A rehabilitation research institute needs a walking-robot test rig: a machine that leads a patient's two feet through level walking, stairs and stumbling, under a frame with a patient hoist and handrails. Therapists now move the legs by hand, tire within minutes and cannot repeat a step exactly. The institute wants one rig in its hall soon, to begin trials with patients, and will change it as it learns. At most one will be built a year. This is a premium research machine: safety and motion matter more than price, but tooling for a single unit makes no sense.

Patients arrive in wheelchairs from the front and are lifted in their harness. Each foot must come free under overload, and the rig must notice a leg that gives way. Without power the patient must stay held, even after one fault. Patient and therapist must both be able to stop it.

The hall is dry and heated, with a concrete floor that may be drilled, 400 V three-phase supply and cooling water. The drive cabinet, with a 600 V link, is a separate job; the rig must unplug from it.

The maker builds special machines. It has machining, welding, fabrication and assembly, and regular suppliers for castings, mouldings, sheet metal, heat treatment, coatings and electronics.

| Need | Target or limit |
|---|---|
| Patient, whole weight on one foot | 120 kg |
| Load on the hoist | 160 kg |
| Harness hooks come down to | 700 mm above floor or lower |
| Walking | 5 km/h, 120 steps/min |
| Foot travel, at every height | 900 mm |
| Foot lift | 350 mm |
| Foot tilt, at every height | 40° each way |
| Foot comes free by | 80 N m twist, 450 N pull |
| Handrails above the lowest sole | 900 to 1,150 mm |
| Load on both handrails together | 1,200 N |
| Wheelchair passage | 800 mm |
| Room | 3.1 m wide, 4.2 m long, 3.1 m high |
| Mass | 2,500 kg |

**Design reasoning**

**What a step asks**

At 120 steps a minute one foot's cycle lasts 1 s, of which about 0.6 s is stance. At 5 km/h the standing foot runs back 1.39 × 0.6 = 0.83 m, and the swing brings it forward again in 0.4 s. As a sine that peaks at 3.3 m/s and 26 m/s², or 2.6 g. Stumbling is sharper, so I design for 4 m/s and 3.5 g. The other load case is slow: 120 kg on one foot, 1,177 N, anywhere on the sole.

**Lifting a foot without carrying a lift**

Each foot needs travel, lift and tilt. The obvious layout is a carriage with a lift column on it. The lift motor then holds the patient and is dead weight on the long axis at 2.6 g. I prefer two slides on one pair of rails. The rear one carries the pivot of a 1,300 mm arm, and the front one a 500 mm crank that props the arm at its knee. Moving together they carry the foot along; closing up, they lift it. Both motors then push along the bed.

The arm swings from 5° down to 12.8° up, which lifts the foot 1,300 × (sin 5° + sin 12.8°) = 401 mm. The slides stand about 1,180 mm apart at the lowest height and 805 mm at the highest. A strut with a rubber buffer keeps them from closing further, because the crank is then only 14° short of dead centre. At the other end a buffer on the arm meets the crank's axle.

The lowest height is the hardest. There the foot moves 1,295 mm and the slides' distance 562 mm per radian of arm, so the patient asks 1,177 × 1,295 / 562 = 2,710 N of each slide. Arm and foot bring that to an estimated 3,760 N, and weight on the sole's heel end, 175 mm further out, to 4,130 N.

**Drive and bed**

A ball screw would need 6,000 rpm at 40 mm lead for 4 m/s. Over 3 m, a 40 mm screw whips at about 1,000 rpm. I take water-cooled linear motors of 3,900 N rated and 10,350 N peak. Both slides of a module share one magnet track. A module moves about 212 kg, so 3.5 g takes 7.3 kN of the two motors' 20.7 kN peak.

The motors run 1 mm above the magnets, so the bed must be stiff and flat. A bolted aluminium bed would need shimming along its whole length. I use steel tube, 360 × 225 × 8 mm and 3,400 mm long, on six laser-cut sleepers with levelling wedges and floor anchors. A steel deck in two halves is welded on, drilled, and ground to 19.5 mm in one setting. Size 35 rails are screwed to it, the outer one against a row of dowels.

Linear motors hold nothing without current. Each slide therefore has two spring-applied rail brakes of 4 kN, released by oil, and either one holds the 3,760 N over the foot axis, but not the 4,130 N at the heel end. At each bed end two hydraulic absorbers of 1,300 J catch a module that coasts in at 4 m/s with its motors off, which brings 212 × 4² / 2 = 1,700 J.

**The arm and its offset foot**

The footplate's centre lies 118 mm from the rig's middle and the arm's centre 447 mm, so the patient twists the arm with 1,177 × 0.33 = 388 N m. A welded box would distort at its bearing seats. I bolt two 15 mm plates of 6061-T6, milled to shape, to a turned hub and four cross webs. A 1.9 mm sheet cover closes the back. A belly plate closes the underside from near the pivot to the knee, and makes that part a closed box. Between knee and foot the underside must stay open for the crank, so the plates and webs take the twist there.

The hub runs on two 6208 bearings 127 mm apart; the twist alone puts 3.1 kN on each. The crank has double-row 3208 bearings. With the patient standing, its force is up to 4,130 / cos 31° = 4.8 kN, which bends the 50 mm root of its C45 axle with 4,800 × 134 / 12,270 = 52 MPa.

The tilt motor cannot lie in line with the foot axis. From the inner plate's inside face at 380 mm, its 220 mm body and 18 mm plugs would end at 618 mm, inside the cage that begins at 600. A bevel gearbox turns it along the arm. A 57:1 cycloidal reducer on the lane side carries the foot on its own bearing. The motor gives 5 × 57 × 0.81 = 230 N m. The patient on the sole's end asks 1,177 × 0.175 = 206 N m, and an estimated 226 N m with the foot's own motion. The motor's brake holds 7 × 57 = 400 N m.

**Letting a foot go**

A hanger leads down to a six-axis force sensor and the footplate. The sole plate lies on the footplate and is held only by a sprung pin at heel and toe, each in a steel cone. At 150 N of spring each pin should let go at about 195 N sideways: 390 N for both, or 195 × 0.36 = 70 N m of twist. A sensor at each pin opens the stop circuit. A calf cuff on a hinged bar shows by the ankle's angle when a leg gives way, and leaves with the sole; an inductive coupler feeds its sensor, so no wire ties the leg.

**Frame, hoist and rails**

A welded portal would be cheaper in metal, but the institute will move things. Slot profile of 80 × 80 mm is sawn, drilled and screwed, and takes new fittings anywhere. The middle cross beam has no braces. With 1,800 N at mid-span it bends 5 mm; 40 mm profile would sag about 65 mm. The cages round the beds are 40 mm profile.

A bought 250 kg hoist runs by hand 1,480 mm along a track under the cross beams, and a spring-shut bolt locks it over the plates. Each handrail is a solid 30 mm bar of 6061-T4, bent and used in that temper; 600 N at its middle gives 600 × 1,160 / 4 / 2,650 = 66 MPa.

**One of each**

Nothing has tooling. Profiles and blocks are sawn and drilled, plates milled or laser cut, shafts turned. Left and right modules use the same pieces, some turned over. Motors, rails, brakes, absorbers, reducers, hoist and sensors are bought.

**Cables and hoses**

Each slide has an energy chain outboard of the bed; its loop rolls at half the slide's speed. The cables end in a terminal box behind a panel on each cage, with a power socket and a smaller signal socket. Water and oil couplings differ in size and sit below the box, so a leak drips to the floor.

**Assembly and service**

Beds are levelled and anchored first, then rails, cage bases and six of the eight magnet segments. Each slide runs on from the bare rear end, so the rails carry the magnets' pull from the start. The axles, the last two segments, end stops and chains follow. The arm goes on as outer half, crank and inner half, then belly plate, cover and foot. Cables, cage tops, portal and hoist come last. The arm's cover lifts off to reach the tilt motor and the board.

**Check against the brief**

- 120 kg on one foot: missed as a steady load on the heel end at the lowest height, 4,130 N against 3,900 N rated. Over the foot axis it is 3,760 N, and for a moment the motors give 10,350 N. The tilt drive is tight too, 226 of 230 N m. The arm's lower stop must rise to 3° down, where the slides move 653 mm per radian: 4,130 × 562 / 653 = 3,550 N. That leaves 356 mm of lift and costs 45 mm of headroom. The stop's place, the outer plate's edge beside it and the range that the two slides share are still to be worked out together. Both drives' loads are partly estimated and must be measured, the slides' also at standstill, where a linear motor may not reach its rated force.
- Hoist load: met, with no margin in the harness, which is rated for 160 kg; the hoist is rated for 250 kg.
- Hooks: met, 590 mm above the floor.
- Walking speed: to be tested; 3.3 m/s of the drives' 4 m/s. Stairs and stumbling need trials as well.
- Foot travel: met. At the lowest height 2,452 − 1,179 = 1,273 mm lies between the absorbers, and about 1,040 mm between the limit sensors.
- Lift: met, 401 mm as drawn and 356 mm with the stop at 3°.
- Tilt: met. It is at least 61° each way with the arm 3° down, and still 45° the shorter way with the arm fully up.
- Release: missed for a pull straight along the foot, which the pins' holders block. Twist and other pulls are to be tested; I expect 70 N m and 390 N with no weight on the sole. Under 120 kg even a friction of 0.3 adds 1,177 × 0.3 = 353 N, so a loaded sole misses sideways too. Acting only 60 mm from the sole's middle on average, that friction also adds 353 × 0.06 = 21 N m of twist, and 70 + 21 = 91 N m misses the 80 N m. The sole needs a slippery liner underneath and softer pin springs. Both holders must yield lengthwise on springs that let go below 450 N with the friction included, still to be worked out, and the tests must include a loaded sole.
- Handrails: met, 1,045 mm above the lowest sole as drawn and 1,000 mm with the stop at 3°; 66 MPa, where 6061-T4 yields at 110 MPa or more.
- Passage: met, 960 mm between the handrails, with the plates drawn to the rear.
- Room: met as drawn, about 2.74 × 3.75 × 2.79 m with cords. The light curtains described below stand outside this, and their distance must be fitted into the room too.
- Mass: 2,000 to 2,200 kg estimated; to be weighed.
- Held without power after one fault: missed. One rail brake's 4,000 N falls short of the 4,130 N at the heel end; the stop at 3° cures that. The tilt motor has a single brake; if it fails, the plate tips to its buffers and only the harness holds the patient. The hoist, too, has one brake and one rope. The tilt drive needs a second 7 N m brake on the reducer's input, and the hoist a second brake and rope, each holding the load alone. The room and wiring for the tilt brake, and a hoist with both, are still to be worked out.
- Stopping: missed for the patient. A button on each handrail beam serves the therapist, but both lie 500 mm behind the patient. Each beam needs a second button by the patient's hand, and the reach to it is to be tested.
- Leg that gives way: not shown yet. The rig is to stop when an ankle bends beyond 20° forward or 35° back; trials must prove these angles.
- Unplugging from the cabinet: met, by two plugs and six hose couplings on each module.

Some weak spots stay open. The plate sinks an estimated 2 mm under the patient, still to be measured. A slide driven alone would leave the linkage's range, so the controller must always move the pair. The cages are open frames, and a hand can reach the slides through them; people must be kept clear. Clear sheets must close their tops, ends and outer sides; the inner sides stay open for the axles, so light curtains across both ends of the lane and above the cages' outer sides must stop the slides and tilt drives until they are reset from outside, but not the hoist, which lifts patients from wheelchairs that stand in the front one. They must stand far enough out for the drives to stop in time. That distance needs a measured stopping time, and the sheets' cut-outs round posts, sockets and cables are still to be worked out. Only 1,908 mm, and 1,863 mm with the stop at 3°, lies between the lowest sole and the raised spreader bar, which shuts out tall patients. The institute must name its tallest patient; the posts and the hoist's rope travel must then grow to suit, within the 300 mm left below the room's 3.1 m. The binding is 112 mm wide inside, too narrow for broad shoes, and only the right sole carries one so far. The left one must be bought too. Broad shoes need a wider pair, for which the sole and the ankle bracket, now 7 mm beside the binding, must make room.

The model that follows doesn't have these changes yet. All but the left binding, which only has to be screwed on, must be drawn in before the rig is released for building.

design.py (build123d, millimetres) builds the pieces and their assembly, and ends with product, the parts list, where each made piece names the folder of its shop programs. Part 1 of 4:

FILE: design.py
"""Gait robot: two three-axis foot modules under a portal with hoist and handrails."""

import math
from collections import defaultdict, namedtuple
from functools import cache

from build123d import *


# Sizes are those of the right-hand module; the left-hand one is its mirror image, made of the same pieces.
XP, XN, YP, YN, ZP, ZN = (1, 0, 0), (-1, 0, 0), (0, 1, 0), (0, -1, 0), (0, 0, 1), (0, 0, -1)
UPRIGHT = (Align.CENTER, Align.CENTER, Align.MIN)
BOTH = (-1, 1)

# ISO metric coarse threads, ISO 273 clearance holes, counterbores, ISO 4762 heads and their keys
PITCH = {3: 0.5, 4: 0.7, 5: 0.8, 6: 1, 8: 1.25, 10: 1.5, 12: 1.75, 16: 2, 20: 2.5}
TAP_DRILL = {3: 2.5, 4: 3.3, 5: 4.2, 6: 5, 8: 6.8, 10: 8.5, 12: 10.2, 16: 14, 20: 17.5}
CLEAR = {3: 3.4, 4: 4.5, 5: 5.5, 6: 6.6, 8: 9, 10: 11, 12: 13.5}
SINK = {6: 11, 8: 14, 10: 18}
HEAD = {3: 5.5, 4: 7, 5: 8.5, 6: 10, 8: 13, 10: 16, 12: 18}
KEY = {3: 2.5, 4: 3, 5: 4, 6: 5, 8: 6, 10: 8, 12: 10}
NUT = {6: (10, 5.2), 8: (13, 6.8), 10: (16, 8.4), 12: (18, 10.8), 16: (24, 14.8)}
LOCK_NUT_H = {8: 9.2, 10: 11.4}
DRILL_POINT = 118
CONE_D, CONE_HEAD = 18.5, 17.92  # countersink and head of ISO 10642 M8
CONE_DROP = (CONE_D - CONE_HEAD) / 2
DOWEL_D, DOWEL_L = 8, 24
DOWEL_OUT = 10  # of the foot hub
EDGE_BREAK = 0.3  # filed or ground by hand on cut pieces that are too large to tumble
PROBE_D, PROBE_PITCH, PROBE_L, PROBE_NUT = 12, 1, 45, (17, 4)  # sensor barrels M12 x 1 with their lock nuts

# Slot profile, 8 mm slots on a 40 mm grid
BIG, SMALL, GRID, PROFILE_R = 80, 40, 20, 4
SLOT_W, SLOT_LIP, SLOT_DEPTH, SLOT_ROOM, SLOT_FLOOR = 8.2, 4.5, 12.25, 20, 8.5
CORE_THREAD = 26
CORE_SEAT = 11  # screw heads pass the lips of the slot and seat this deep, on the core

# Portal
PORTAL_W, PORTAL_D, PORTAL_TOP, POST_FOOT = 2720, 1960, 2790, 50
PORTAL_IN = PORTAL_W / 2 - BIG
POST_X, BEAM_Z = PORTAL_IN + BIG / 2, PORTAL_TOP - BIG / 2
POST_YS = (BIG / 2, PORTAL_D - BIG / 2)
CROSS_YS = (POST_YS[0], PORTAL_D / 2, POST_YS[1])
POST_L, CROSS_L, SIDE_L = PORTAL_TOP - POST_FOOT, 2 * PORTAL_IN, PORTAL_D - 2 * BIG
LONG_RUN, SIDE_RUN = 1180, 800  # each brace rises at 45 degrees over this run
BRACE_SEAT = 14
BRACKET_W, BRACKET_T, BRACKET_HOLE = 76, 9, 45
CAP_T = 4
PEG_D, PEG_L, PEG_RIBS, PEG_RIB_W, PEG_GRIP, PEG_LEAD = 6, 8, 6, 0.8, 0.04, 1.5  # the cap's ribbed pegs, as pressed in
BASE_T, PAD_D, PAD_H, STEM_TOP = 15.88, 60, 12, 53
LANE = 600  # half the width of the lane between the cages
HAND_Z = 1380
HAND_ARM_L = PORTAL_IN - LANE - BIG
GRAB_D, GRAB_L, GRAB_OUT, GRAB_R = 30, 1160, 105, 60
STOP_BUTTON_Y, STOP_BOX, STOP_BOX_H, STOP_EAR = 420, 68, 52, 45
CONTROL_W, CONTROL_T, CONTROL_TOP, CONTROL_L, COIL_D, COIL_L = 60, 26, 115, 145, 26, 420  # the hand control, hung on the left front post

# Track, trolley and hoist
TRACK_W, TRACK_H, TRACK_WALL, TRACK_GAP = 56, 70, 5, 20
TRACK_Z = PORTAL_TOP - BIG - TRACK_H
TRACK_STOP_Y, STOP_SLEEVE_D = 100, 20
STRIP_X, STRIP_W, STRIP_T, STRIP_L, BRUSH_Y = 18, 14, 3, 1660, 140  # a conductor under each lip of the track
LOCK_D, LOCK_STROKE, LOCK_NOTCH, LOCK_PITCH, LOCK_BODY, LOCK_H, LOCK_EARS = 12, 12, 10, 50, 40, 66, 54
WHEEL_BORE, WHEEL_D, WHEEL_W, WHEEL_PIN = 10, 30, 9, 45  # bearing 6200
WHEEL_Z = TRACK_Z + TRACK_WALL + WHEEL_D / 2
TROLLEY_Y, TROLLEY_L, TROLLEY_T, TROLLEY_TOP, WHEEL_BASE, HANG_PITCH, HANG_DROP = 920, 260, 9.53, 14, 200, 160, 45
LOCK_Y = TROLLEY_Y - LOCK_PITCH
HOIST_W, HOIST_H, HOIST_L, HOIST_Z = 216, 140, 400, 2525
LUG_W, LUG_PLAY = 30, 0.3
DRUM_D, DRUM_L, ROPE_D = 70, 90, 6
EYE_Z, SWIVEL_H, SPREADER_T, SPREADER_SEAT, SPREADER_DROP = 2285, 150, 12.7, 125, 95
HOOK_W, HOOK_H, HOOK_TIP, LOOP_W, LOOP_T = 28, 38, 12, 24, 3
HOIST_DOWN = 1600  # brings the hooks to 590 above the floor

# Cage
CAGE_L, CAGE_BOTTOM, CAGE_TOP = 3700, 55, 600
CAGE_XS = (LANE + SMALL / 2, PORTAL_IN - SMALL / 2)
CAGE_X = sum(CAGE_XS) / 2
CAGE_YS = (SMALL / 2, CAGE_L - SMALL / 2)
CAGE_ZS = (CAGE_BOTTOM + SMALL / 2, CAGE_TOP - SMALL / 2)
CAGE_POST_L, CAGE_BEAM_L, CAGE_RAIL_L = CAGE_TOP - CAGE_BOTTOM - 2 * SMALL, PORTAL_IN - LANE - 2 * SMALL, CAGE_L - 2 * SMALL
RUNG_YS = (300, 1580, 2280, 3120)
OUTER_POST_YS = (180, *[y - SMALL for y in RUNG_YS[1:]])
INNER_POST_YS = (OUTER_POST_YS[0], RUNG_YS[-1] + SMALL)  # open between them for the axles
BAR_PITCH = 160
BAR_OFFSETS = (-BAR_PITCH, 0, BAR_PITCH)
TIE_L, CUBE_WALL = 700, 7
GUSSET_W, GUSSET_T, GUSSET_HOLE = 36, 5, GRID

# Bed and linear guide
BED_X, BED_W, BED_H, BED_WALL, BED_FRONT = 870, 360, 225, 8, 50
BED_L = 3400
BED_Y, BED_TOP = BED_FRONT + BED_L / 2, CAGE_BOTTOM + BED_H
SLEEPER_W, SLEEPER_T, SLEEPER_ANCHORS = 100, 19.05, (665, 1068)
SLEEPER_YS = [BED_Y + y for y in (-1640, -1000, -350, 350, 1000, 1640)]
WEDGE_L, WEDGE_W, WEDGE_H = 105, 55, CAGE_BOTTOM - SLEEPER_T
GRIND = 0.5  # comes off the deck's top and edges after welding
DECK_W, DECK_L, DECK_T = BED_W - 2 * GRIND, BED_L / 2, 20 - GRIND  # two like halves
DECK_Z = BED_TOP + DECK_T
STOP_T, STOP_H, STOP_BAR_SCREWS = 80, 115, [(x, y) for x in (-90, -55, 55, 90) for y in (-24, 24)]
END_T, END_H, END_BOLTS, END_BOLT_Z = 19.05, 130, (-147, -30, 30, 147), 20
STOP_BAR_Y = BED_L / 2 - END_T - STOP_T / 2
ABSORBER_X, ABSORBER_Z, ABSORBER_D, ABSORBER_BACK, ABSORBER_FRONT, ABSORBER_STROKE = 138, 78, 45, 78, 68, 75
ABSORBER_FLANGE, ABSORBER_FLANGE_T, ABSORBER_HOLES, ABSORBER_ROD, BUTTON_D, BUTTON_L = 74, 12, 58, 16, 35, 22
BUFFER_D, BUFFER_L = 40, 100
RAIL_X, RAIL_W, RAIL_H, RAIL_L, RAIL_SINK = 162, 34, 29, 3060, 12  # size 35 ball rail
RAIL_SCREWS = [80 * (k - 18.5) for k in range(38)]
DATUM_X, DATUM_YS = RAIL_X - RAIL_W / 2 - DOWEL_D / 2, [400 * (k - 3.5) for k in range(8)]  # the outer rail lies against a row of dowels
BLOCK_W, BLOCK_L, BLOCK_H, BLOCK_Y, BLOCK_HOLES = 70, 110, 55, 145, 50  # slim, high runner block
BRAKE_L, BRAKE_PORT_D = 120, 26
MAGNET_W, MAGNET_L, MAGNET_H, MAGNET_EDGE, MAGNET_SINK = 247, 368, 11, 113, 6.5
MAGNET_SCREWS = [(s * MAGNET_EDGE, y) for s in BOTH for y in (-138, 0, 138)]
MAGNET_PIN_Y = 69  # two dowels under each segment take the thrust
LATE_MAGNETS = 2  # the rearmost segments go in after the slides have been run on
MAGNET_YS = [MAGNET_L * (k - 3.5) for k in range(8)]
PRIMARY_W, PRIMARY_L, PRIMARY_H, AIR_GAP = 248, 382, 64, 1
PRIMARY_SCREWS = [(x, y) for x in (-80, 80) for y in (-140, 0, 140)]
TERMINAL_D, TERMINAL_H = 56, 85
SCALE_W, SCALE_T, HEAD_W, HEAD_L, HEAD_HOLES = 12, 2, 18, 60, 36
LIMIT_Y, LIMIT_Z, LIMIT_HOLES, LIMIT_T = 1160, BED_H - 25, 24, 14  # trips 115 before the absorbers

# Slide
TABLE_W, TABLE_L, TABLE_T = 2 * RAIL_X + BLOCK_W, 420, 45
TABLE_Z = DECK_Z + BLOCK_H
TABLE_TOP = TABLE_Z + TABLE_T
CHANNEL_W, CHANNEL_H = PRIMARY_W + 4, MAGNET_H + AIR_GAP + PRIMARY_H - BLOCK_H
RIB_Y, RIB_T, RIB_L, RIB_H, RIB_SCREWS, RIB_BOLTS = 85, 25, 290, 120, (100, 235), (30, 95)
EDGE_BOLTS = (-RIB_Y, -50, 50, RIB_Y)
DRIVER_T, DRIVER_W, DRIVER_FROM = 7.94, 140, 122
STRUT_AF, STRUT_L, STRUT_Z, STUD_L = 30, 285, 33, 40  # keeps the slides so far apart that the crank stops 14 degrees short of dead centre
UPRIGHT_T, UPRIGHT_W, UPRIGHT_Z = 30, 220, (235, 520)
UPRIGHT_X = BED_X - TABLE_W / 2 - UPRIGHT_T
ARM_Z, CRANK_Z = 450, 295
FLANGE_D, FLANGE_T, FLANGE_PCD, AXLE_D, PILOT_L = 100, 16, 78, 50, 10

# Energy chains and their trough
CHAIN_X, CHAIN_W, CHAIN_H, CHAIN_SIDE, CHAIN_PITCH, CHAIN_HOLES = 1160, 135, 50, 10, 62, 70
TROUGH_W, TROUGH_H, TROUGH_T, TROUGH_R, TROUGH_L = 140.5, 100, 1.9, 2.5, 1350
CHAIN_LOW, CHAIN_HIGH = CAGE_BOTTOM + TROUGH_T + CHAIN_H / 2, TABLE_TOP + DRIVER_T + CHAIN_H / 2
CHAIN_R = (CHAIN_HIGH - CHAIN_LOW) / 2
CHAIN_RUNS, CHAIN_BAR, STRAND_D = 1320, 5, 16  # CHAIN_RUNS: both straight runs together
CHAIN_LEADS = {-1: 3, 1: 1}  # straight links that stay with the loop, below and above
EARTH_Z, LUG_T, LUG_L = 165, 1, 22

# Connector panel and terminal box: places along the bed and heights above the cage's underside
PANEL_Y, PANEL_W, PANEL_H, PANEL_T, PANEL_SCREWS, PANEL_LUG = 1700, 300, 330, 6.35, (-120, 0, 120), (102, 190)
Socket = namedtuple("Socket", "height cut holes screw")
POWER_SOCKET, SIGNAL_SOCKET = Socket(180, (120, 82), (148, 70), 6), Socket(275, (82, 35), (103, 32), 4)  # bulkhead housings, sizes 48 B and 16 B
SOCKET_BACK = 12
COUPLING_H, COUPLING_L, WATER_PLACES, OIL_PLACE = 70, 30, (45, 85), 125  # under the box, so that a leak drips to the floor
BOX_W, BOX_LOW, BOX_HIGH, BOX_D, BOX_WALL, BOX_BOSS, GLAND_L = 260, 120, 320, 115, 3, 16, 20
# Each gland stands twice, to either side of the middle: its cable's diameter, its place, and its distance from the panel
GLANDS = {"motor": (16, 95, 75), "pitch": (10, 62, 88), "encoder": (8, 37, 88), "board": (8, 13, 88), "scale": (6, 62, 58), "earth": (5, 37, 58), "limit": (4, 13, 58)}

# Arm: lengths along and across the line from its pivot to the foot axis
ARM_IN, ARM_OUT, CHEEK_T, CHEEK_R = 365, 530, 15, 10
ARM_W = ARM_OUT - ARM_IN
ARM_GAP = ARM_W - 2 * CHEEK_T
FOOT, KNEE = (-1300, 0), (-740, 170)
END_HALF, NOSE, CROWN = 72, -1390, 238
ARM_BACK = [(NOSE, -END_HALF), (NOSE, END_HALF), (-800, CROWN), (-690, CROWN), (END_HALF, END_HALF), (END_HALF, -END_HALF)]
INNER_BELLY = [(-60, -END_HALF), (KNEE[0], 20), (-1240, -END_HALF)]
OUTER_BELLY = [*INNER_BELLY[:2], (-1235, 20), (-1275, -END_HALF)]  # clears the crank's axle
COVER_T, COVER_R, COVER_SCREWS = 1.9, 3, (-45, 45)
COVER_ROWS = {1: (40, 140, 240, 420, 500, 580), 2: (55,), 3: (50, 150, 250, 350, 450, 620, 710)}  # edge of the back, and distances along it
BELLY_FROM, BELLY_TO, BELLY_ROW, BULKHEAD = 15, 640, (40, 155, 270, 385, 500, 615), (-660, 125)
WEB_W, WEB_T, WEB_BOLTS, WEB_SEATS = 90, 20, (-28, 28), ((0, END_HALF), (1, 330), (3, 550))  # edge and distance along it
CABLE_PORT, CABLE_PORT_D, ARM_EARTH = (-160, 10), 50, (-290, 0)
BORE, RACE_D, RACE_W, RING_D = 40, 80, 18, 52  # bearing 6208
WIDE_RACE = 30.2  # bearing 3208
HUB_D, HUB_PILOT, HUB_PCD, HUB_LIP, ARM_SEAT = 124, 92, 108, 70, 28
DISC_D, DISC_T, DRAW = 50, 8, 1  # shafts end short by DRAW, so that the disc clamps the stack
CRANK_L, CRANK_T, CRANK_X, CRANK_EYE, CRANK_WAIST, CRANK_POCKET = 500, 36, 476, 56, 64, (320, 36, 24)
CRANK_FLOAT = 1.5  # the knee locates the crank; its bearing on the axle slides so far each way
PAD_BUFFER, PAD_BLOCK_L, PAD_BOLTS = 50, 80, (40, 66)  # the arm's lower stop
RETAINER_D, RETAINER_T, RETAINER_PCD = 110, 4.76, 96
FIT, SPIGOT_FIT = 0.04, 0.15  # play of pilots and sliding seats, taken off the shaft
GRIP = 0.03  # interference of pressed rings and pins
RACE_SEAT = RACE_D - GRIP

# Pitch drive
REDUCER_RATIO, REDUCER_D, REDUCER_L, REDUCER_PCD, REDUCER_PILOT, SPIGOT_L = 57, 140, 75, 124, 70, 6
OUTPUT_D, OUTPUT_PCD, OUTPUT_PILOT = 100, 72, 30
GEAR_BASE, GEAR_BASE_T, GEAR_PCD, GEAR_D, GEAR_H, GEAR_AXIS, GEAR_NECK, GEAR_TILT = 104, 10, 90, 72, 85, 43, 150, 18
GEAR_SHAFT, GEAR_SHAFT_L, GEAR_KEY, GEAR_KEYWAY = 19, 41, (6, 6, 25), 3.5  # DIN 6885 A
MOTOR_SQ, MOTOR_L, MOTOR_FLANGE, MOTOR_HOLES, MOTOR_SHAFT = 84, 220, 12, 70, 19
PITCH_STOP, PITCH_STOP_WAY, PITCH_STOP_R, PITCH_STOP_BOLTS = (36, 50, 103), 10, 93, (-14, 14)  # the block between the hub's two horns
PITCH_BUFFER_D, PITCH_BUFFER_L, PITCH_BUFFER_Z = 25, 20, 88
HORN_ROOT, HORN_TIP, HORN_W = 72, 114, 21
CLAMP_H, CLAMP_WAYS = 12, ((6, 12), (5, 20), (5, 28), (4, 35))  # diameter and place of each cable
BOARD, BOARD_HOLES, BOARD_AT, BOARD_LIFT = (90, 80, 1.6), (82, 72), (-400, 80), 8
BOARD_CORNER, BOARD_PLUG = 2, (32, 22)

# Foot: heights from the pitch axis
HANGER_X, HANGER_T, HANGER_W, HANGER_TOP, HANGER_BOTTOM, HANGER_NECK = 225, 25, 120, 150, -100, 50
HANGER_SINK, HANGER_BOLTS, HANGER_EARTH = 11, (-40, 0, 40), (46, -50)
FOOT_X, CARRIER_W, CARRIER_T = 118, 160, 16
SENSOR_D, SENSOR_H, SENSOR_PCD = 156, 56, 120
PLATE_W, PLATE_L, PLATE_T = 176, 412, 12.7
SOLE_W, SOLE_L, SOLE_T, SOLE_R = 174, 350, 9.53, 30
SOLE_Z = HANGER_BOTTOM + SENSOR_H + PLATE_T
BINDING_HOLES = 40  # 4 x 4 insert pattern

# Release: at heel and toe a sprung pin sits in a cone on the sole plate, which nothing else holds.
# With 150 N on each pin the sole leaves at 70 N m of twist or of heel or toe lift, or at 390 N sideways or upward
JAW_W, JAW_L, JAW_H, JAW_HOLES, JAW_GAP, JAW_PROBE = 110, 24, 38, 84, 2, 22
CAM_W, CAM_L, CAM_H, CAM_OVER, CAM_HOLES, CAM_RAMP, CONE_MOUTH, CONE_Z = 52, 20, 21, 5, 30, 4, 12, 13
PLUNGER_D, PLUNGER_L, PIN_D, PIN_L, PIN_TRAVEL = 20, 45, 10, 26, (-4.5, 0.5)
COUPLER_AT, COUPLER_GAP = (72, -152), 1  # feeds the ankle sensor across a gap, so that no wire ties the sole

# Ankle: the cuff's bar hinges on the sole plate, in line with the joint, and leaves with it
ANKLE_X, ANKLE_Y, ANKLE_H, ANKLE_RANGE = 85, -80, 85, (-30, 45)  # the shank leans 30 degrees forward and 45 back
ANKLE_T, ANKLE_W, ANKLE_FOOT, ANKLE_BOLTS, ANKLE_STOP_R = 15.88, 86, 16, 100, 34
JOURNAL_D, BUSH_D, BUSH_FLANGE, WAVE_GAP = 12, 14, (20, 1), 0.7
ANKLE_PIN_D, ANKLE_HEAD, TARGET = 10, (22, 4), (6, 3)
CUP_D, CUP_H, CUP_EAR, CUP_EAR_T = 30, 13, 20, 4
SHANK_W, SHANK_T, SHANK_TOP = 30, 9.53, 355

POSE = {1: (2150, 2.5), -1: (1820, 4.5)}
DROOP_RANGE = (-12.8, 5)
PITCH_SWING, LEVEL_DROOP = 62, 3.5  # each way to the buffers, and the droop at which the plate is level in mid-swing


# Holes, as tables that the drilling programs share
Bore = namedtuple("Bore", "at along d depth tap tap_depth end ream cone pitch", defaults=(0, 0, "open", False, 0, 0))


def bolt_circle(pcd, count, start=45):
    return [(pcd / 2 * math.cos(a), pcd / 2 * math.sin(a)) for a in (math.radians(start + 360 * k / count) for k in range(count))]


def corners(w, h):
    return [(a * w / 2, b * h / 2) for a in BOTH for b in BOTH]


def blind_thread(at, along, size, depth):
    return Bore(at, along, TAP_DRILL[size], depth + 3 * PITCH[size], size, depth, "point")


def open_thread(at, along, size, depth):
    return Bore(at, along, TAP_DRILL[size], depth, size, depth)


def probe_thread(at, along, depth):
    return Bore(at, along, PROBE_D - PROBE_PITCH, depth, PROBE_D, depth, pitch=PROBE_PITCH)


def dowel_seat(at, along, depth):
    return Bore(at, along, DOWEL_D - GRIP, depth, ream=True)


def sunk(at, along, size, depth, sink):
    return [Bore(at, along, CLEAR[size], depth), Bore(at, along, SINK[size], sink, end="flat")]


def countersunk(at, along, depth, recess=0):
    """For an M8 screw whose head lies flush, or at the floor of a recess."""
    floor = tuple(Vector(at) + Vector(along) * recess)
    return [Bore(at, along, CONE_D, recess + 0.5, end="point")] * bool(recess) + [Bore(floor, along, CLEAR[8], depth - recess, cone=CONE_D)]


def core_seat(at, along, depth):
    """The countersink also breaks the recess's rim, where it cuts the slot's lips."""
    recess, screw = countersunk(at, along, depth, CORE_SEAT)
    return [recess._replace(cone=CONE_D + 2 * EDGE_BREAK), screw]


def core_threads(size, length):
    cores = corners(2 * GRID, 2 * GRID) if size == BIG else [(0, 0)]
    return [Bore((x, y, z), way, TAP_DRILL[8], CORE_THREAD + 4, 8, CORE_THREAD) for x, y in cores for z, way in ((0, ZP), (length, ZN))]


def drill(bores):
    """Cuts a table of holes into the piece in hand."""
    cutters = []
    for b in bores:
        plane = Plane(b.at, z_dir=b.along)
        cutters.append(Solid.make_cylinder(b.d / 2, b.depth, plane))
        if b.tap:
            cutters.append(Solid.make_cylinder(b.tap / 2, b.tap_depth, plane))
        if b.cone:
            cutters.append(Solid.make_cone(b.cone / 2, 1, b.cone / 2 - 1, plane))
        if b.end == "point":
            cutters.append(Solid.make_cone(b.d / 2, 0, b.d / 2 / math.tan(math.radians(DRILL_POINT / 2)), plane.offset(b.depth)))
    add(cutters, mode=Mode.SUBTRACT)


def block(x, y, z, mode=Mode.ADD):
    """A box between two values of x, of y and of z."""
    with Locations((sum(x) / 2, sum(y) / 2, sum(z) / 2)):
        Box(abs(x[1] - x[0]), abs(y[1] - y[0]), abs(z[1] - z[0]), mode=mode)


def rod(at, along, d, length, mode=Mode.ADD):
    with Locations(Plane(at, z_dir=along)):
        Cylinder(d / 2, length, align=UPRIGHT, mode=mode)


def sheet_rim(sheet, thickness):
    """The edges along the cut faces of a bent sheet."""
    cut = sheet.faces().filter_by(lambda face: any(abs(edge.length - thickness) < 0.01 for edge in face.edges()))
    return cut.edges().filter_by(lambda edge: abs(edge.length - thickness) > 0.01)


def turned(outside, inside=()):
    """Half section from (diameter, z) points, both lists rising in z."""
    inside = inside or [(0, outside[0][1]), (0, outside[-1][1])]
    with BuildSketch(Plane.XZ) as section:
        with BuildLine():
            Polyline(*[(d / 2, z) for d, z in (*outside, *inside[::-1])], close=True)
        make_face()
    return section.sketch


def outline(points, radius=0):
    with BuildSketch() as shape:
        with BuildLine():
            Polyline(*points, close=True)
        make_face()
        if radius:
            fillet(shape.vertices(), radius)
    return shape.sketch


# ---------------------------------------------------------------- Profiles: along z from 0
@cache
def slot_section(size):
    top = size / 2
    flank = [(SLOT_W / 2, top + 1), (SLOT_W / 2, top - SLOT_LIP), (SLOT_ROOM / 2, top - SLOT_LIP), (SLOT_ROOM / 2, top - SLOT_LIP - 2), (SLOT_FLOOR / 2, top - SLOT_DEPTH)]
    slot = [(-x, y) for x, y in flank] + flank[::-1]
    with BuildSketch() as section:
        RectangleRounded(size, size, PROFILE_R)
        for shift in (-GRID, GRID) if size == BIG else (0,):
            with PolarLocations(0, 4):
                Polygon(*[(x + shift, y) for x, y in slot], align=None, mode=Mode.SUBTRACT)
        with Locations(*(corners(2 * GRID, 2 * GRID) if size == BIG else [(0, 0)])):
            Circle(TAP_DRILL[8] / 2, mode=Mode.SUBTRACT)
        if size == BIG:
            with PolarLocations(0, 4):
                Polygon((12, 0), (12, 25), (6, 31), (6, 36), (-6, 36), (-6, 31), (-12, 25), (-12, 0), align=None, mode=Mode.SUBTRACT)
    return section.sketch


def profile(size, length, bores):
    with BuildPart() as bar:
        extrude(slot_section(size), length)
        ends = bar.faces().filter_by(Plane.XY).edges()
        chamfer(ends.filter_by(lambda edge: max(abs(edge.center().X), abs(edge.center().Y)) > (size - PROFILE_R) / 2), EDGE_BREAK)  # all but those in the slots
        if bores:
            drill(bores)
    return bar.part


# Screws for the two beams cross in the post's head, one pair above the other
POST_BOLTS = [((s * GRID, -BIG / 2, POST_L - GRID), YP) for s in BOTH] + [((BIG / 2, s * GRID, POST_L - BIG + GRID), XN) for s in BOTH]
BASE_SCREWS = corners(2 * GRID, 2 * GRID)
POST_BORES = [b for at, way in POST_BOLTS for b in core_seat(at, way, BIG)] + [b for b in core_threads(BIG, POST_L) if b.along == ZP]
CROSS_BORES = core_threads(BIG, CROSS_L)
SIDE_BOLTS = [(BIG / 2, GRID, SIDE_L / 2 + s * GRID) for s in BOTH]
SIDE_BORES = core_threads(BIG, SIDE_L) + [b for at in SIDE_BOLTS for b in core_seat(at, XN, BIG)]
HAND_ARM_BORES = [b for b in core_threads(BIG, HAND_ARM_L) if b.along == ZP]
HAND_BOLTS = [(-BIG / 2, s * GRID, y + s * k * GRID) for y, k in zip(POST_YS, BOTH) for s in BOTH]
GRAB_BOLTS = [(BIG / 2, GRID, PORTAL_D / 2 + s * GRAB_L / 2) for s in BOTH]
HAND_BEAM_BORES = [b for at in HAND_BOLTS for b in core_seat(at, XP, BIG)] + [b for at in GRAB_BOLTS for b in core_seat(at, XN, BIG)]


def make_post():
    return profile(BIG, POST_L, POST_BORES)


def make_cross_beam():
    return profile(BIG, CROSS_L, CROSS_BORES)


def make_side_beam():
    return profile(BIG, SIDE_L, SIDE_BORES)


def make_handrail_arm():
    return profile(BIG, HAND_ARM_L, HAND_ARM_BORES)


def make_handrail_beam():
    return profile(BIG, PORTAL_D, HAND_BEAM_BORES)


def brace_seats(run):
    """Where each screw's head lies, and the way it faces: square to the mitre, on the core."""
    slant = math.sqrt(0.5)
    return [((0, 0, BRACE_SEAT / slant), (slant, 0, slant)), ((0, 0, (run - BRACE_SEAT) / slant), (slant, 0, -slant))]


def brace_bores(run):
    return [b for at, way in brace_seats(run) for b in countersunk(tuple(Vector(at) + Vector(way) * SMALL), tuple(-Vector(way)), SMALL + BRACE_SEAT, SMALL)]


def brace(run):
    length = run * math.sqrt(2)
    with BuildPart() as bar:
        extrude(slot_section(SMALL).moved(Pos(0, 0, -SMALL)), length + 2 * SMALL)
        for z, inward in ((0, Vector(1, 0, 1).normalized()), (length, Vector(1, 0, -1).normalized())):
            split(bisect_by=Plane((0, 0, z), z_dir=inward))
            for s in BOTH:  # breaks the mitre's two square edges
                split(bisect_by=Plane((0, s * (SMALL / 2 - EDGE_BREAK), z), z_dir=inward - Vector(0, s, 0)))
        drill(brace_bores(run))
    return bar.part


def make_long_brace():
    return brace(LONG_RUN)


def make_side_brace():
    return brace(SIDE_RUN)


def rail_bores(from_above=(), from_below=(), across=()):
    """A cage rail lies with its x upward; holes are given by their place along the cage."""
    bores = core_threads(SMALL, CAGE_RAIL_L)
    bores += [b for y in from_above for b in core_seat((SMALL / 2, 0, y - SMALL), XN, SMALL)]
    bores += [b for y in from_below for b in core_seat((-SMALL / 2, 0, y - SMALL), XP, SMALL)]
    return bores + [Bore((0, -SMALL / 2, y - SMALL), YP, CLEAR[6], SMALL) for y in across]


INNER_TOP_BORES, OUTER_TOP_BORES = (rail_bores(from_above=posts, across=RUNG_YS) for posts in (INNER_POST_YS, OUTER_POST_YS))
INNER_BOTTOM_BORES, OUTER_BOTTOM_BORES = (rail_bores(from_above=SLEEPER_YS, from_below=posts) for posts in (INNER_POST_YS, OUTER_POST_YS))
CAGE_BAR_BORES = rail_bores(across=RUNG_YS)
CAGE_POST_BORES, CAGE_SILL_BORES = core_threads(SMALL, CAGE_POST_L), core_threads(SMALL, CAGE_BEAM_L)
CAGE_BEAM_BORES = CAGE_SILL_BORES + [b for x in BAR_OFFSETS for b in core_seat((SMALL / 2, 0, CAGE_BEAM_L / 2 + x), XN, SMALL)]
RUNG_L = BAR_PITCH - SMALL


def make_inner_top_rail():
    return profile(SMALL, CAGE_RAIL_L, INNER_TOP_BORES)


def make_outer_top_rail():
    return profile(SMALL, CAGE_RAIL_L, OUTER_TOP_BORES)


def make_inner_bottom_rail():
    return profile(SMALL, CAGE_RAIL_L, INNER_BOTTOM_BORES)


def make_outer_bottom_rail():
    return profile(SMALL, CAGE_RAIL_L, OUTER_BOTTOM_BORES)


def make_cage_bar():
    return profile(SMALL, CAGE_RAIL_L, CAGE_BAR_BORES)


def make_cage_post():
    return profile(SMALL, CAGE_POST_L, CAGE_POST_BORES)


def make_cage_sill():
    return profile(SMALL, CAGE_BEAM_L, CAGE_SILL_BORES)


def make_cage_beam():
    return profile(SMALL, CAGE_BEAM_L, CAGE_BEAM_BORES)


def make_cage_rung():
    return profile(SMALL, RUNG_L, [])


CUBE_BORES = [b for way in (XP, YP, ZP) for b in countersunk(tuple(-SMALL / 2 * v for v in way), way, SMALL, SMALL - CUBE_WALL)]


def make_corner_cube():
    with BuildPart() as cube:
        Box(SMALL, SMALL, SMALL)
        drill(CUBE_BORES)
    return cube.part


# ---------------------------------------------------------------- Portal fittings, hoist and harness
BASE_BORES = [open_thread((0, 0, BASE_T), ZN, 16, BASE_T)]


def make_post_base():
    with BuildPart() as base:
        with BuildSketch():
            RectangleRounded(BIG, BIG, PROFILE_R)
        extrude(amount=BASE_T)
        drill(BASE_BORES + [Bore((x, y, 0), ZP, CLEAR[8], BASE_T) for x, y in BASE_SCREWS])
    return base.part


def make_levelling_foot():
    with BuildPart() as foot:
        revolve(turned([(PAD_D, 0), (PAD_D, 5), (28, PAD_H), (16, PAD_H), (16, STEM_TOP - 1), (14, STEM_TOP)]), Axis.Z)
        with BuildSketch(Plane.XY.offset(PAD_H)):
            RegularPolygon(19 / 2, 6, major_radius=False)
        extrude(amount=7)
    return foot.part


BRACKET_SEATS = [(at, way) for s in BOTH for at, way in (((BRACKET_HOLE, s * GRID, BRACKET_T), ZP), ((BRACKET_T, s * GRID, BRACKET_HOLE), XP))]


def make_angle_bracket():
    """Legs along x and z, and a bowed strut at each side."""
    with BuildPart() as bracket:
        with BuildSketch(Plane.XZ):
            Circle(BIG)
            Circle(BIG - 12, mode=Mode.SUBTRACT)
            Rectangle(BIG, BIG, align=Align.MIN, mode=Mode.INTERSECT)
        extrude(amount=BRACKET_W / 2, both=True)
        block((0, BIG), (-30, 30), (0, BIG), Mode.SUBTRACT)
        block((0, BIG), (-BRACKET_W / 2, BRACKET_W / 2), (0, BRACKET_T))
        block((0, BRACKET_T), (-BRACKET_W / 2, BRACKET_W / 2), (0, BIG))
        drill([Bore(at, tuple(-v for v in way), CLEAR[8], BRACKET_T) for at, way in BRACKET_SEATS])
    return bracket.part


GUSSET_SEATS = [((GUSSET_HOLE, 0, GUSSET_T), ZP), ((GUSSET_T, 0, GUSSET_HOLE), XP)]


def make_corner_gusset():
    with BuildPart() as gusset:
        with BuildSketch(Plane.XZ):
            Polygon((0, 0), (SMALL, 0), (SMALL, GUSSET_T), (GUSSET_T, SMALL), (0, SMALL), align=None)
        extrude(amount=GUSSET_W / 2, both=True)
        block((GUSSET_T, SMALL), (3 - GUSSET_W / 2, GUSSET_W / 2 - 3), (GUSSET_T, SMALL), Mode.SUBTRACT)
        drill([Bore(at, tuple(-v for v in way), CLEAR[8], GUSSET_T) for at, way in GUSSET_SEATS])
    return gusset.part


SLOT_NUT_T = 6.5


def make_slot_nut():
    """Its origin lies under the slot's lips, with x along the slot."""
    with BuildPart() as nut:
        with BuildSketch(Plane.YZ):
            Polygon((7, 0), (-7, 0), (-7, -4), (-5, -SLOT_NUT_T), (5, -SLOT_NUT_T), (7, -4), align=None)
        extrude(amount=11, both=True)
        rod((0, 0, 0), ZN, 8, SLOT_NUT_T, Mode.SUBTRACT)
    return nut.part


def make_cap_peg():
    """It has play in the profile's core; only its thin ribs grip, and they crush where the core lies off its place."""
    over_ribs = TAP_DRILL[8] + PEG_GRIP
    with BuildPart() as peg:
        with BuildSketch():
            Circle(PEG_D / 2)
            with PolarLocations(PEG_D / 2, PEG_RIBS):
                Rectangle(PEG_D / 2, PEG_RIB_W)
        extrude(amount=-PEG_L)
        revolve(turned([(PEG_D - 1, -PEG_L), (over_ribs, PEG_LEAD - PEG_L), (over_ribs, 0)]), Axis.Z, mode=Mode.INTERSECT)
    return peg.part


def make_end_cap():
    peg = make_cap_peg()
    with BuildPart() as cap:
        with BuildSketch():
            RectangleRounded(BIG, BIG, PROFILE_R)
        extrude(amount=CAP_T)
        chamfer(cap.edges().group_by(Axis.Z)[-1], 1)
        with Locations(*BASE_SCREWS):
            add(peg)
    return cap.part


GRAB_BORES = [blind_thread((0, s * GRAB_L / 2, 0), XN, 8, CORE_THREAD) for s in BOTH]


def make_grab_rail():
    with BuildPart() as rail:
        with BuildLine() as path:
            FilletPolyline((0, -GRAB_L / 2), (-GRAB_OUT, -GRAB_L / 2), (-GRAB_OUT, GRAB_L / 2), (0, GRAB_L / 2), radius=GRAB_R)
        with BuildSketch(Plane((0, -GRAB_L / 2, 0), z_dir=XN)):
            Circle(GRAB_D / 2)
        sweep(path=path.line)
        drill(GRAB_BORES)
    return rail.part


def make_stop_box():
    with BuildPart() as box:
        with BuildSketch():
            RectangleRounded(STOP_BOX, STOP_BOX, 6)
        extrude(amount=STOP_BOX_H)
        fillet(box.edges().group_by(Axis.Z)[-1], 4)
        with BuildSketch():
            SlotCenterToCenter(2 * STOP_EAR, 24, rotation=90)
        extrude(amount=GUSSET_T)
        rod((0, 0, STOP_BOX_H), ZN, 22, 20, Mode.SUBTRACT)  # 22 mm panel hole
        drill([Bore((0, s * STOP_EAR, 0), ZP, CLEAR[8], GUSSET_T) for s in BOTH])
    return box.part


def make_stop_button():
    with BuildPart() as button:
        revolve(turned([(22, -20), (22, 0), (29, 0), (29, 14), (20, 14), (20, 24), (38, 26), (38, 36), (28, 42)]), Axis.Z)
    return button.part


def make_hand_control():
    """It hangs by its strap, toward -y, with its coiled cord beside it."""
    with BuildPart() as control:
        with BuildSketch(Plane.XY):
            with Locations((0, -CONTROL_TOP - CONTROL_L / 2)):
                RectangleRounded(CONTROL_W, CONTROL_L, 16)
        extrude(amount=CONTROL_T)
        fillet(control.edges().group_by(Axis.Z)[-1], 5)
        with BuildSketch():
            with Locations((0, -CONTROL_TOP / 2)):
                SlotCenterToCenter(CONTROL_TOP, 22, rotation=90)
            Circle(CLEAR[8] / 2, mode=Mode.SUBTRACT)
        extrude(amount=GUSSET_T)
        with Locations(*[(12, -CONTROL_TOP - 30 * k, CONTROL_T) for k in (1, 2, 3)]):
            Cylinder(8, 4)  # up, down and trolley lock
    return control.part


TRACK_RIB = TRACK_WALL + WHEEL_D + 0.5


def track_section():
    """A crane track: the wheels run on the lower lips, under a rib that keeps them down."""
    with BuildSketch() as section:
        RectangleRounded(TRACK_W, TRACK_H, 3, align=(Align.CENTER, Align.MIN))
        for width, low, high in ((TRACK_GAP, 0, TRACK_RIB), (TRACK_W - 2 * TRACK_WALL, TRACK_WALL, TRACK_RIB), (TRACK_W - 2 * TRACK_WALL, TRACK_RIB + TRACK_WALL, TRACK_H - TRACK_WALL)):
            with Locations((0, (low + high) / 2)):
                Rectangle(width, high - low, mode=Mode.SUBTRACT)
    return section.sketch


TRACK_SCREWS = [y + s * GRID for y in CROSS_YS for s in BOTH]
TRACK_STOPS = (TRACK_STOP_Y, PORTAL_D - TRACK_STOP_Y)
TRACK_BORES = [Bore((0, TRACK_H, y), YN, CLEAR[8], TRACK_WALL) for y in TRACK_SCREWS] + [Bore((TRACK_W / 2, WHEEL_Z - TRACK_Z, y), XN, CLEAR[8], TRACK_W) for y in TRACK_STOPS]
TRACK_BORES += [Bore((0, TRACK_RIB, y), YP, 15, TRACK_WALL) for y in TRACK_SCREWS]  # lets the screws' heads through
TRACK_BORES += [Bore((0, TRACK_H, LOCK_Y), YN, LOCK_D + 0.5, TRACK_H - TRACK_RIB)] + [open_thread((0, TRACK_H, LOCK_Y + s * LOCK_EARS / 2), YN, 4, TRACK_WALL) for s in BOTH]


def make_hoist_track():
    with BuildPart() as track:
        extrude(track_section(), PORTAL_D)
        chamfer(track.faces().filter_by(Plane.XY).edges(), EDGE_BREAK)
        drill(TRACK_BORES)
    return track.part


def make_conductor_strip():
    with BuildPart() as strip:
        Box(STRIP_W, STRIP_L, STRIP_T, align=UPRIGHT)
    return strip.part


def make_stop_sleeve():
    with BuildPart() as sleeve:
        Cylinder(STOP_SLEEVE_D / 2, TRACK_W - 2 * TRACK_WALL - 1)
        Hole(4.1)
    return sleeve.part


LOCK_TIP = WHEEL_Z + TROLLEY_TOP - LOCK_NOTCH + 1 - TRACK_Z - TRACK_H


def make_lock_solenoid():
    """It stands on the track."""
    with BuildPart() as case:
        Cylinder(LOCK_BODY / 2, LOCK_H, align=UPRIGHT)
        chamfer(case.edges().group_by(Axis.Z)[-1], 2)
        with BuildSketch():
            SlotCenterToCenter(LOCK_EARS, 14, rotation=90)
        extrude(amount=GUSSET_T)
        rod((0, 0, 0), ZP, LOCK_D + 0.06, LOCK_H - 8, Mode.SUBTRACT)
        drill([Bore((0, s * LOCK_EARS / 2, 0), ZP, CLEAR[4], GUSSET_T) for s in BOTH])
    return case.part


def make_lock_bolt():
    with BuildPart() as bolt:
        revolve(turned([(LOCK_D - 3, LOCK_TIP), (LOCK_D, LOCK_TIP + 1.5), (LOCK_D, LOCK_H - 8 - LOCK_STROKE)]), Axis.Z)
    return bolt.part


TROLLEY_BORES = [Bore((s * WHEEL_BASE / 2, 0, TROLLEY_T / 2), ZN, WHEEL_BORE - GRIP, TROLLEY_T, ream=True) for s in BOTH]


def make_trolley_plate():
    """Its sloped ends lift the lock's bolt, which drops into one of three notches."""
    flank = [(HANG_PITCH / 2 + 16, -HANG_DROP - 16), (TROLLEY_L / 2, -TROLLEY_TOP), (TROLLEY_L / 2, TROLLEY_TOP - LOCK_NOTCH), (TROLLEY_L / 2 - 18, TROLLEY_TOP)]
    with BuildPart() as plate:
        with BuildSketch():
            add(outline(flank + [(-x, y) for x, y in flank[::-1]], 4))
            with Locations(*[(k * LOCK_PITCH, TROLLEY_TOP) for k in (-1, 0, 1)]):
                RectangleRounded(LOCK_D + 0.6, 2 * LOCK_NOTCH, 1, mode=Mode.SUBTRACT)
        extrude(amount=TROLLEY_T / 2, both=True)
        drill(TROLLEY_BORES + [Bore((s * HANG_PITCH / 2, -HANG_DROP, TROLLEY_T / 2), ZN, CLEAR[10], TROLLEY_T) for s in BOTH])
    return plate.part


def make_trolley_wheel():
    with BuildPart() as wheel:
        revolve(turned([(WHEEL_D - 0.6, 0), (WHEEL_D, 0.3), (WHEEL_D, WHEEL_W - 0.3), (WHEEL_D - 0.6, WHEEL_W)], [(WHEEL_BORE, 0), (WHEEL_BORE, WHEEL_W)]), Axis.Z)
    return wheel.part


def make_hoist():
    lug_z = WHEEL_Z - HANG_DROP - HOIST_Z
    with BuildPart() as hoist:
        with BuildSketch(Plane.XZ) as shell:
            Polygon((-HOIST_W / 2 - 8, -HOIST_H / 2), (HOIST_W / 2 + 8, -HOIST_H / 2), (HOIST_W / 2 - 8, 20), (55, HOIST_H / 2), (-55, HOIST_H / 2), (8 - HOIST_W / 2, 20), align=None)
            fillet(shell.vertices(), 35)
        extrude(amount=HOIST_L / 2, both=True)
        fillet(hoist.faces().filter_by(Plane.XZ).edges(), 12)
        for s in BOTH:
            block((s * (TROLLEY_T / 2 + LUG_PLAY), s * LUG_W / 2), (-HANG_PITCH / 2 - 20, HANG_PITCH / 2 + 20), (HOIST_H / 2 - 1, lug_z + 16))
            block((s * 34, s * 60), (-HOIST_L / 2 + 15, -HANG_PITCH / 2 - 40), (HOIST_H / 2 - 15, lug_z + 16))  # track guards
            block((s * STRIP_X - 4, s * STRIP_X + 4), (BRUSH_Y - 20, BRUSH_Y + 20), (HOIST_H / 2 - 1, TRACK_Z - STRIP_T - HOIST_Z))  # sprung brushes
        drill([Bore((-LUG_W / 2, s * HANG_PITCH / 2, lug_z), XP, CLEAR[10], LUG_W) for s in BOTH])
        with BuildSketch(Plane.XZ.offset(HOIST_L / 2)):
            RectangleRounded(56, 76, 6)  # control panel
        extrude(amount=5)
        rod((5, -HOIST_L / 2, -15), YN, 18, 14)
        rod((-DRUM_D / 2, -DRUM_L / 2 - 0.2, 0), YP, DRUM_D + 12, DRUM_L + 0.4, Mode.SUBTRACT)
        rod((-DRUM_D / 2, -DRUM_L / 2 - 20, 0), YP, 20.06, DRUM_L + 40, Mode.SUBTRACT)
        rod((0, 0, 0), ZN, ROPE_D + 0.5, HOIST_H / 2, Mode.SUBTRACT)  # rope guide
    return hoist.part


def make_hoist_drum():
    with BuildPart() as drum:
        Cylinder(DRUM_D / 2 + 5, DRUM_L)
        Cylinder(DRUM_D / 2 + 5, DRUM_L - 10, mode=Mode.SUBTRACT)
        Cylinder(DRUM_D / 2 - 3, DRUM_L)
        Cylinder(10, DRUM_L + 38)
    return drum.part


def make_swivel():
    """Its origin is the bolt of its clevis."""
    with BuildPart() as swivel:
        with BuildSketch(Plane.XZ):
            with Locations((0, 12)):
                SlotOverall(56, 32, rotation=90)
        extrude(amount=LUG_W / 2, both=True)
        revolve(turned([(16, 36), (16, 95), (46, 100), (52, 115), (46, SWIVEL_H - 10), (16, SWIVEL_H)]), Axis.Z)
        block((-20, 20), (-SPREADER_T / 2 - LUG_PLAY, SPREADER_T / 2 + LUG_PLAY), (-20, 22), Mode.SUBTRACT)
        rod((0, -LUG_W / 2, 0), YP, CLEAR[10], LUG_W, Mode.SUBTRACT)
    return swivel.part


def make_spreader_bar():
    """A barbed hook at each end takes a loop of the harness."""
    inner, outer, floor, tip = SPREADER_SEAT - HOOK_W / 2, SPREADER_SEAT + HOOK_W / 2, -SPREADER_DROP, HOOK_H - SPREADER_DROP
    with BuildPart() as bar:
        with BuildSketch():
            with BuildLine():
                RadiusArc((0, 18), (18, 0), 18)
                Line((18, 0), (24, -34))
                RadiusArc((24, -34), (inner, floor + 26), 220)
                FilletPolyline((inner, floor + 26), (inner, floor), (outer, floor), (outer, tip - HOOK_TIP), radius=1.5)
                FilletPolyline((outer, tip - HOOK_TIP), (outer - HOOK_TIP, tip - HOOK_TIP), (outer - HOOK_TIP, tip), (outer + HOOK_TIP, tip), (outer + HOOK_TIP, floor - 16), (105, floor - 16), radius=5)
                RadiusArc((105, floor - 16), (0, -62), -140)
                mirror(about=Plane.YZ)
            make_face()
            Circle(CLEAR[10] / 2, mode=Mode.SUBTRACT)
        extrude(amount=SPREADER_T / 2, both=True)
        chamfer(bar.faces().filter_by(Plane.XY).edges(), EDGE_BREAK)
    return bar.part


# Straps of the empty harness: x, y, z from the spreader's seats, and width
HARNESS_STRAPS = [[(s * SPREADER_SEAT, k * 8, -40, 23), (s * 112, k * 25, -190, 44), (s * 84, k * 58, -420, 44), (s * 60, k * 50, -500, 44)] for s in BOTH for k in BOTH]
HARNESS_STRAPS += [
    [(-50, -55, -540, 44), (-85, -45, -680, 44), (-88, -20, -895, 44)],
    [(-10, 62, -540, 40), (-22, 45, -700, 40), (-18, 30, -850, 40)],
    [(45, -57, -540, 60), (75, -50, -780, 64), (112, -25, -930, 56), (104, -10, -1085, 64)],
    [(55, 53, -540, 44), (45, 40, -760, 44), (70, 10, -930, 40), (78, 4, -1060, 36)],
    [(-75, -38, -470, 36), (-125, -30, -540, 30), (-155, -20, -630, 36)],
]


def make_harness():
    """Sewn loops for the hooks, shoulder straps, a padded vest on its belt, and loose leg straps."""
    with BuildPart() as harness:
        with BuildSketch(Plane.XY.offset(-560)):
            Ellipse(100, 68)
            Ellipse(88, 56, mode=Mode.SUBTRACT)
        extrude(amount=110)
        with BuildSketch(Plane.XZ.offset(54)) as vest:
            Polygon((-40, -480), (40, -480), (66, -230), (60, -165), (-60, -165), (-66, -230), align=None)
            fillet(vest.vertices(), 15)
        extrude(amount=18)
        for s in BOTH:
            across, half = (s * SPREADER_SEAT - LOOP_W / 2, s * SPREADER_SEAT + LOOP_W / 2), SPREADER_T / 2 + LUG_PLAY
            block(across, (-half - LOOP_T, half + LOOP_T), (-50, LOOP_T))
            block(across, (-half, half), (-36, 0), Mode.SUBTRACT)
        for strap in HARNESS_STRAPS:
            loft([Face.make_rect(w, 5, Plane((x, y, z))) for x, y, z, w in strap], ruled=True)
    return harness.part


# ---------------------------------------------------------------- Bed
LIMIT_SCREWS = [(BED_W / 2, s * LIMIT_Y + k * LIMIT_HOLES / 2, LIMIT_Z) for s in BOTH for k in BOTH]
BED_BORES = [open_thread(at, XN, 5, BED_WALL) for at in LIMIT_SCREWS]
BED_EARTH = (BED_W / 2, 0, EARTH_Z)
BED_BORES += [open_thread(BED_EARTH, XN, 6, BED_WALL)]


def make_bed():
    with BuildPart() as bed:
        with BuildSketch(Plane.XZ):
            with Locations((0, BED_H / 2)):
                RectangleRounded(BED_W, BED_H, 2 * BED_WALL)
                RectangleRounded(BED_W - 2 * BED_WALL, BED_H - 2 * BED_WALL, BED_WALL, mode=Mode.SUBTRACT)
        extrude(amount=BED_L / 2, both=True)
        chamfer(bed.faces().filter_by(Plane.XZ).edges(), EDGE_BREAK)
        drill(BED_BORES)
    return bed.part


CHAIN_SCREWS = [CHAIN_X + s * CHAIN_HOLES / 2 for s in BOTH]
SLEEPER_BORES = [open_thread((x - CAGE_X, 0, SLEEPER_T), ZN, size, SLEEPER_T) for size, xs in ((8, CAGE_XS), (6, CHAIN_SCREWS)) for x in xs]


def make_sleeper():
    with BuildPart() as sleeper:
        with BuildSketch():
            RectangleRounded(PORTAL_IN - LANE, SLEEPER_W, 5)
        extrude(amount=SLEEPER_T)
        chamfer(sleeper.faces().filter_by(Plane.XY).edges(), EDGE_BREAK)
        drill(SLEEPER_BORES + [Bore((x - CAGE_X, 0, 0), ZP, CLEAR[12], SLEEPER_T) for x in SLEEPER_ANCHORS])
    return sleeper.part


def make_wedge_mount():
    """Its setting screw points along x."""
    with BuildPart() as mount:
        block((-WEDGE_L / 2, WEDGE_L / 2), (-WEDGE_W / 2, WEDGE_W / 2), (0, WEDGE_H))
        chamfer(mount.edges().filter_by(Axis.Z), 3)
        with BuildSketch(Plane((WEDGE_L / 2, 0, WEDGE_H / 2), z_dir=XP)):
            RegularPolygon(NUT[12][0] / 2, 6, major_radius=False)
        extrude(amount=8)
        drill([Bore((0, 0, 0), ZP, CLEAR[12], WEDGE_H)])
    return mount.part


def make_floor_anchor():
    """Its origin lies under its head; the part that is in the floor is left off."""
    with BuildPart() as anchor:
        revolve(turned([(12, -CAGE_BOTTOM), (12, 0), (25, 0), (25, 3)]), Axis.Z)
        with BuildSketch():
            RegularPolygon(NUT[12][0] / 2, 6, major_radius=False)
        extrude(amount=12)
    return anchor.part


MAGNET_PINS = [(s * MAGNET_EDGE, m + math.copysign(MAGNET_PIN_Y, m)) for m in MAGNET_YS for s in BOTH]
DECK_BORES = [open_thread((s * RAIL_X, y, DECK_T), ZN, 8, DECK_T) for s in BOTH for y in RAIL_SCREWS if y > 0]
DECK_BORES += [blind_thread((x, y + m, DECK_T), ZN, 6, 13.5) for m in MAGNET_YS for x, y in MAGNET_SCREWS if m > 0]
DECK_BORES += [dowel_seat((x, y, DECK_T), ZN, DECK_T) for x, y in MAGNET_PINS + [(s * DATUM_X, y) for s in BOTH for y in DATUM_YS] if y > 0]
DECK_BORES += [open_thread((x, y + STOP_BAR_Y, DECK_T), ZN, 12, DECK_T) for x, y in STOP_BAR_SCREWS]


def make_rail_deck():
    """From the bed's middle to its end."""
    with BuildPart() as deck:
        Box(DECK_W, DECK_L, DECK_T, align=(Align.CENTER, Align.MIN, Align.MIN))
        drill(DECK_BORES)
    return deck.part


ABSORBER_SCREWS = corners(ABSORBER_HOLES, ABSORBER_HOLES)
STOP_BAR_BORES = [Bore((x, y, STOP_H), ZN, CLEAR[12], STOP_H) for x, y in STOP_BAR_SCREWS] + [blind_thread((x, -STOP_T / 2, END_BOLT_Z), YP, 10, 24) for x in END_BOLTS]
STOP_BAR_BORES += [Bore((s * ABSORBER_X, STOP_T / 2, ABSORBER_Z), YN, ABSORBER_D + 1, STOP_T) for s in BOTH]
STOP_BAR_BORES += [blind_thread((s * ABSORBER_X + x, STOP_T / 2, ABSORBER_Z + z), YN, 8, 21) for s in BOTH for x, z in ABSORBER_SCREWS]

def make_stop_bar():
    with BuildPart() as bar:
        Box(BED_W, STOP_T, STOP_H, align=UPRIGHT)
        chamfer(bar.faces().filter_by(Plane.YZ).edges(), EDGE_BREAK)
        drill(STOP_BAR_BORES)
    return bar.part


def make_end_plate():
    with BuildPart() as plate:
        with BuildSketch() as shape:
            Rectangle(BED_W, END_H, align=(Align.CENTER, Align.MIN))
            fillet(shape.vertices(), 3)
        extrude(amount=END_T)
        chamfer(plate.faces().filter_by(Plane.XY).edges(), EDGE_BREAK)
        drill([Bore((x, END_BOLT_Z, 0), ZP, CLEAR[10], END_T) for x in END_BOLTS])
    return plate.part


ABSORBER_GUIDE = 30
ABSORBER_TIP = ABSORBER_FRONT + ABSORBER_STROKE + BUTTON_L


def make_absorber_body():
    """Its flange lies on z = 0."""
    with BuildPart() as body:
        rod((0, 0, -ABSORBER_BACK), ZP, ABSORBER_D, ABSORBER_BACK + ABSORBER_FRONT)
        Box(ABSORBER_FLANGE, ABSORBER_FLANGE, ABSORBER_FLANGE_T, align=UPRIGHT)
        rod((0, 0, ABSORBER_FRONT), ZN, ABSORBER_ROD + 0.06, ABSORBER_GUIDE + ABSORBER_STROKE + 1, Mode.SUBTRACT)
        drill([Bore((x, y, 0), ZP, CLEAR[8], ABSORBER_FLANGE_T) for x, y in ABSORBER_SCREWS])
    return body.part


def make_absorber_rod():
    neck = ABSORBER_TIP - BUTTON_L
    with BuildPart() as piston:
        revolve(turned([(ABSORBER_ROD, ABSORBER_FRONT - ABSORBER_GUIDE), (ABSORBER_ROD, neck), (BUTTON_D, neck), (BUTTON_D, ABSORBER_TIP - 2), (BUTTON_D - 4, ABSORBER_TIP)]), Axis.Z)
    return piston.part


def buffer(d, length, stud, stud_l):
    with BuildPart() as pad:
        revolve(turned([(stud - 1, -stud_l), (stud, 0.5 - stud_l), (stud, 0), (d, 0), (d, 0.75 * length), (0.7 * d, length)]), Axis.Z)
    return pad.part


def make_buffer():
    return buffer(BUFFER_D, BUFFER_L, 8, 9)


def rail_section(play=0):
    flank = [(RAIL_W / 2, 0), (RAIL_W / 2, 8), (12, 13), (12, 17), (RAIL_W / 2, 22), (RAIL_W / 2, 26), (14, RAIL_H)]
    with BuildSketch(Plane.XZ) as section:
        Polygon(*flank, *[(-x, z) for x, z in flank[::-1]], align=None)
        if play:
            offset(amount=play, kind=Kind.INTERSECTION)
    return section.sketch


def make_guide_rail():
    with BuildPart() as rail:
        extrude(rail_section(), RAIL_L / 2, both=True)
        drill([b for y in RAIL_SCREWS for b in sunk((0, y, RAIL_H), ZN, 8, RAIL_H, RAIL_SINK)])
    return rail.part


def make_runner_block():
    with BuildPart() as runner:
        block((-BLOCK_W / 2, BLOCK_W / 2), (-40, 40), (7, BLOCK_H))
        block((1 - BLOCK_W / 2, BLOCK_W / 2 - 1), (-BLOCK_L / 2, BLOCK_L / 2), (7, BLOCK_H - 8))  # end caps with their wipers
        rod((0, -BLOCK_L / 2 - 6, 39), YP, 7, BLOCK_L + 12)  # grease nipples
        extrude(rail_section(0.03), BLOCK_L, both=True, mode=Mode.SUBTRACT)
        drill([Bore((x, y, BLOCK_H), ZN, 8, 13) for x, y in corners(BLOCK_HOLES, BLOCK_HOLES)])
    return runner.part


def make_rail_brake():
    with BuildPart() as brake:
        block((-BLOCK_W / 2, BLOCK_W / 2), (-BRAKE_L / 2, BRAKE_L / 2), (7, BLOCK_H))
        chamfer(brake.edges().filter_by(Axis.Z), 3)
        extrude(rail_section(0.1), BRAKE_L, both=True, mode=Mode.SUBTRACT)
        drill([Bore((x, y, BLOCK_H), ZN, 8, 13) for x, y in corners(BLOCK_HOLES, BLOCK_HOLES)])
    return brake.part


HEAD_X, HEAD_TOP = TABLE_W / 2 + 1 + HEAD_W / 2, TABLE_TOP - DECK_Z
HEAD_SCREWS = [(HEAD_X, s * HEAD_HOLES / 2) for s in BOTH]


def make_read_head():
    """Its origin lies on the deck's middle line; it hangs beside the table, 1 from the scale and 2 over the limit sensors."""
    with BuildPart() as head:
        block((HEAD_X - HEAD_W / 2, HEAD_X + HEAD_W / 2), (-HEAD_L / 2, HEAD_L / 2), (2 - DECK_T, HEAD_TOP))
        block((DECK_W / 2 + SCALE_T + 1, HEAD_X), (-HEAD_L / 2, HEAD_L / 2), (2 - DECK_T, -2))
        drill([Bore((x, y, HEAD_TOP), ZN, 6, 15) for x, y in HEAD_SCREWS])
    return head.part


def make_linear_scale():
    with BuildPart() as tape:
        Box(SCALE_W, RAIL_L, SCALE_T, align=UPRIGHT)
    return tape.part


def make_limit_switch():
    with BuildPart() as switch:
        block((-14, BED_H - LIMIT_Z), (-20, 20), (0, LIMIT_T))
        chamfer(switch.edges().filter_by(Axis.Z), 2)
        drill([Bore((0, s * LIMIT_HOLES / 2, 0), ZP, CLEAR[5], LIMIT_T) for s in BOTH])
    return switch.part
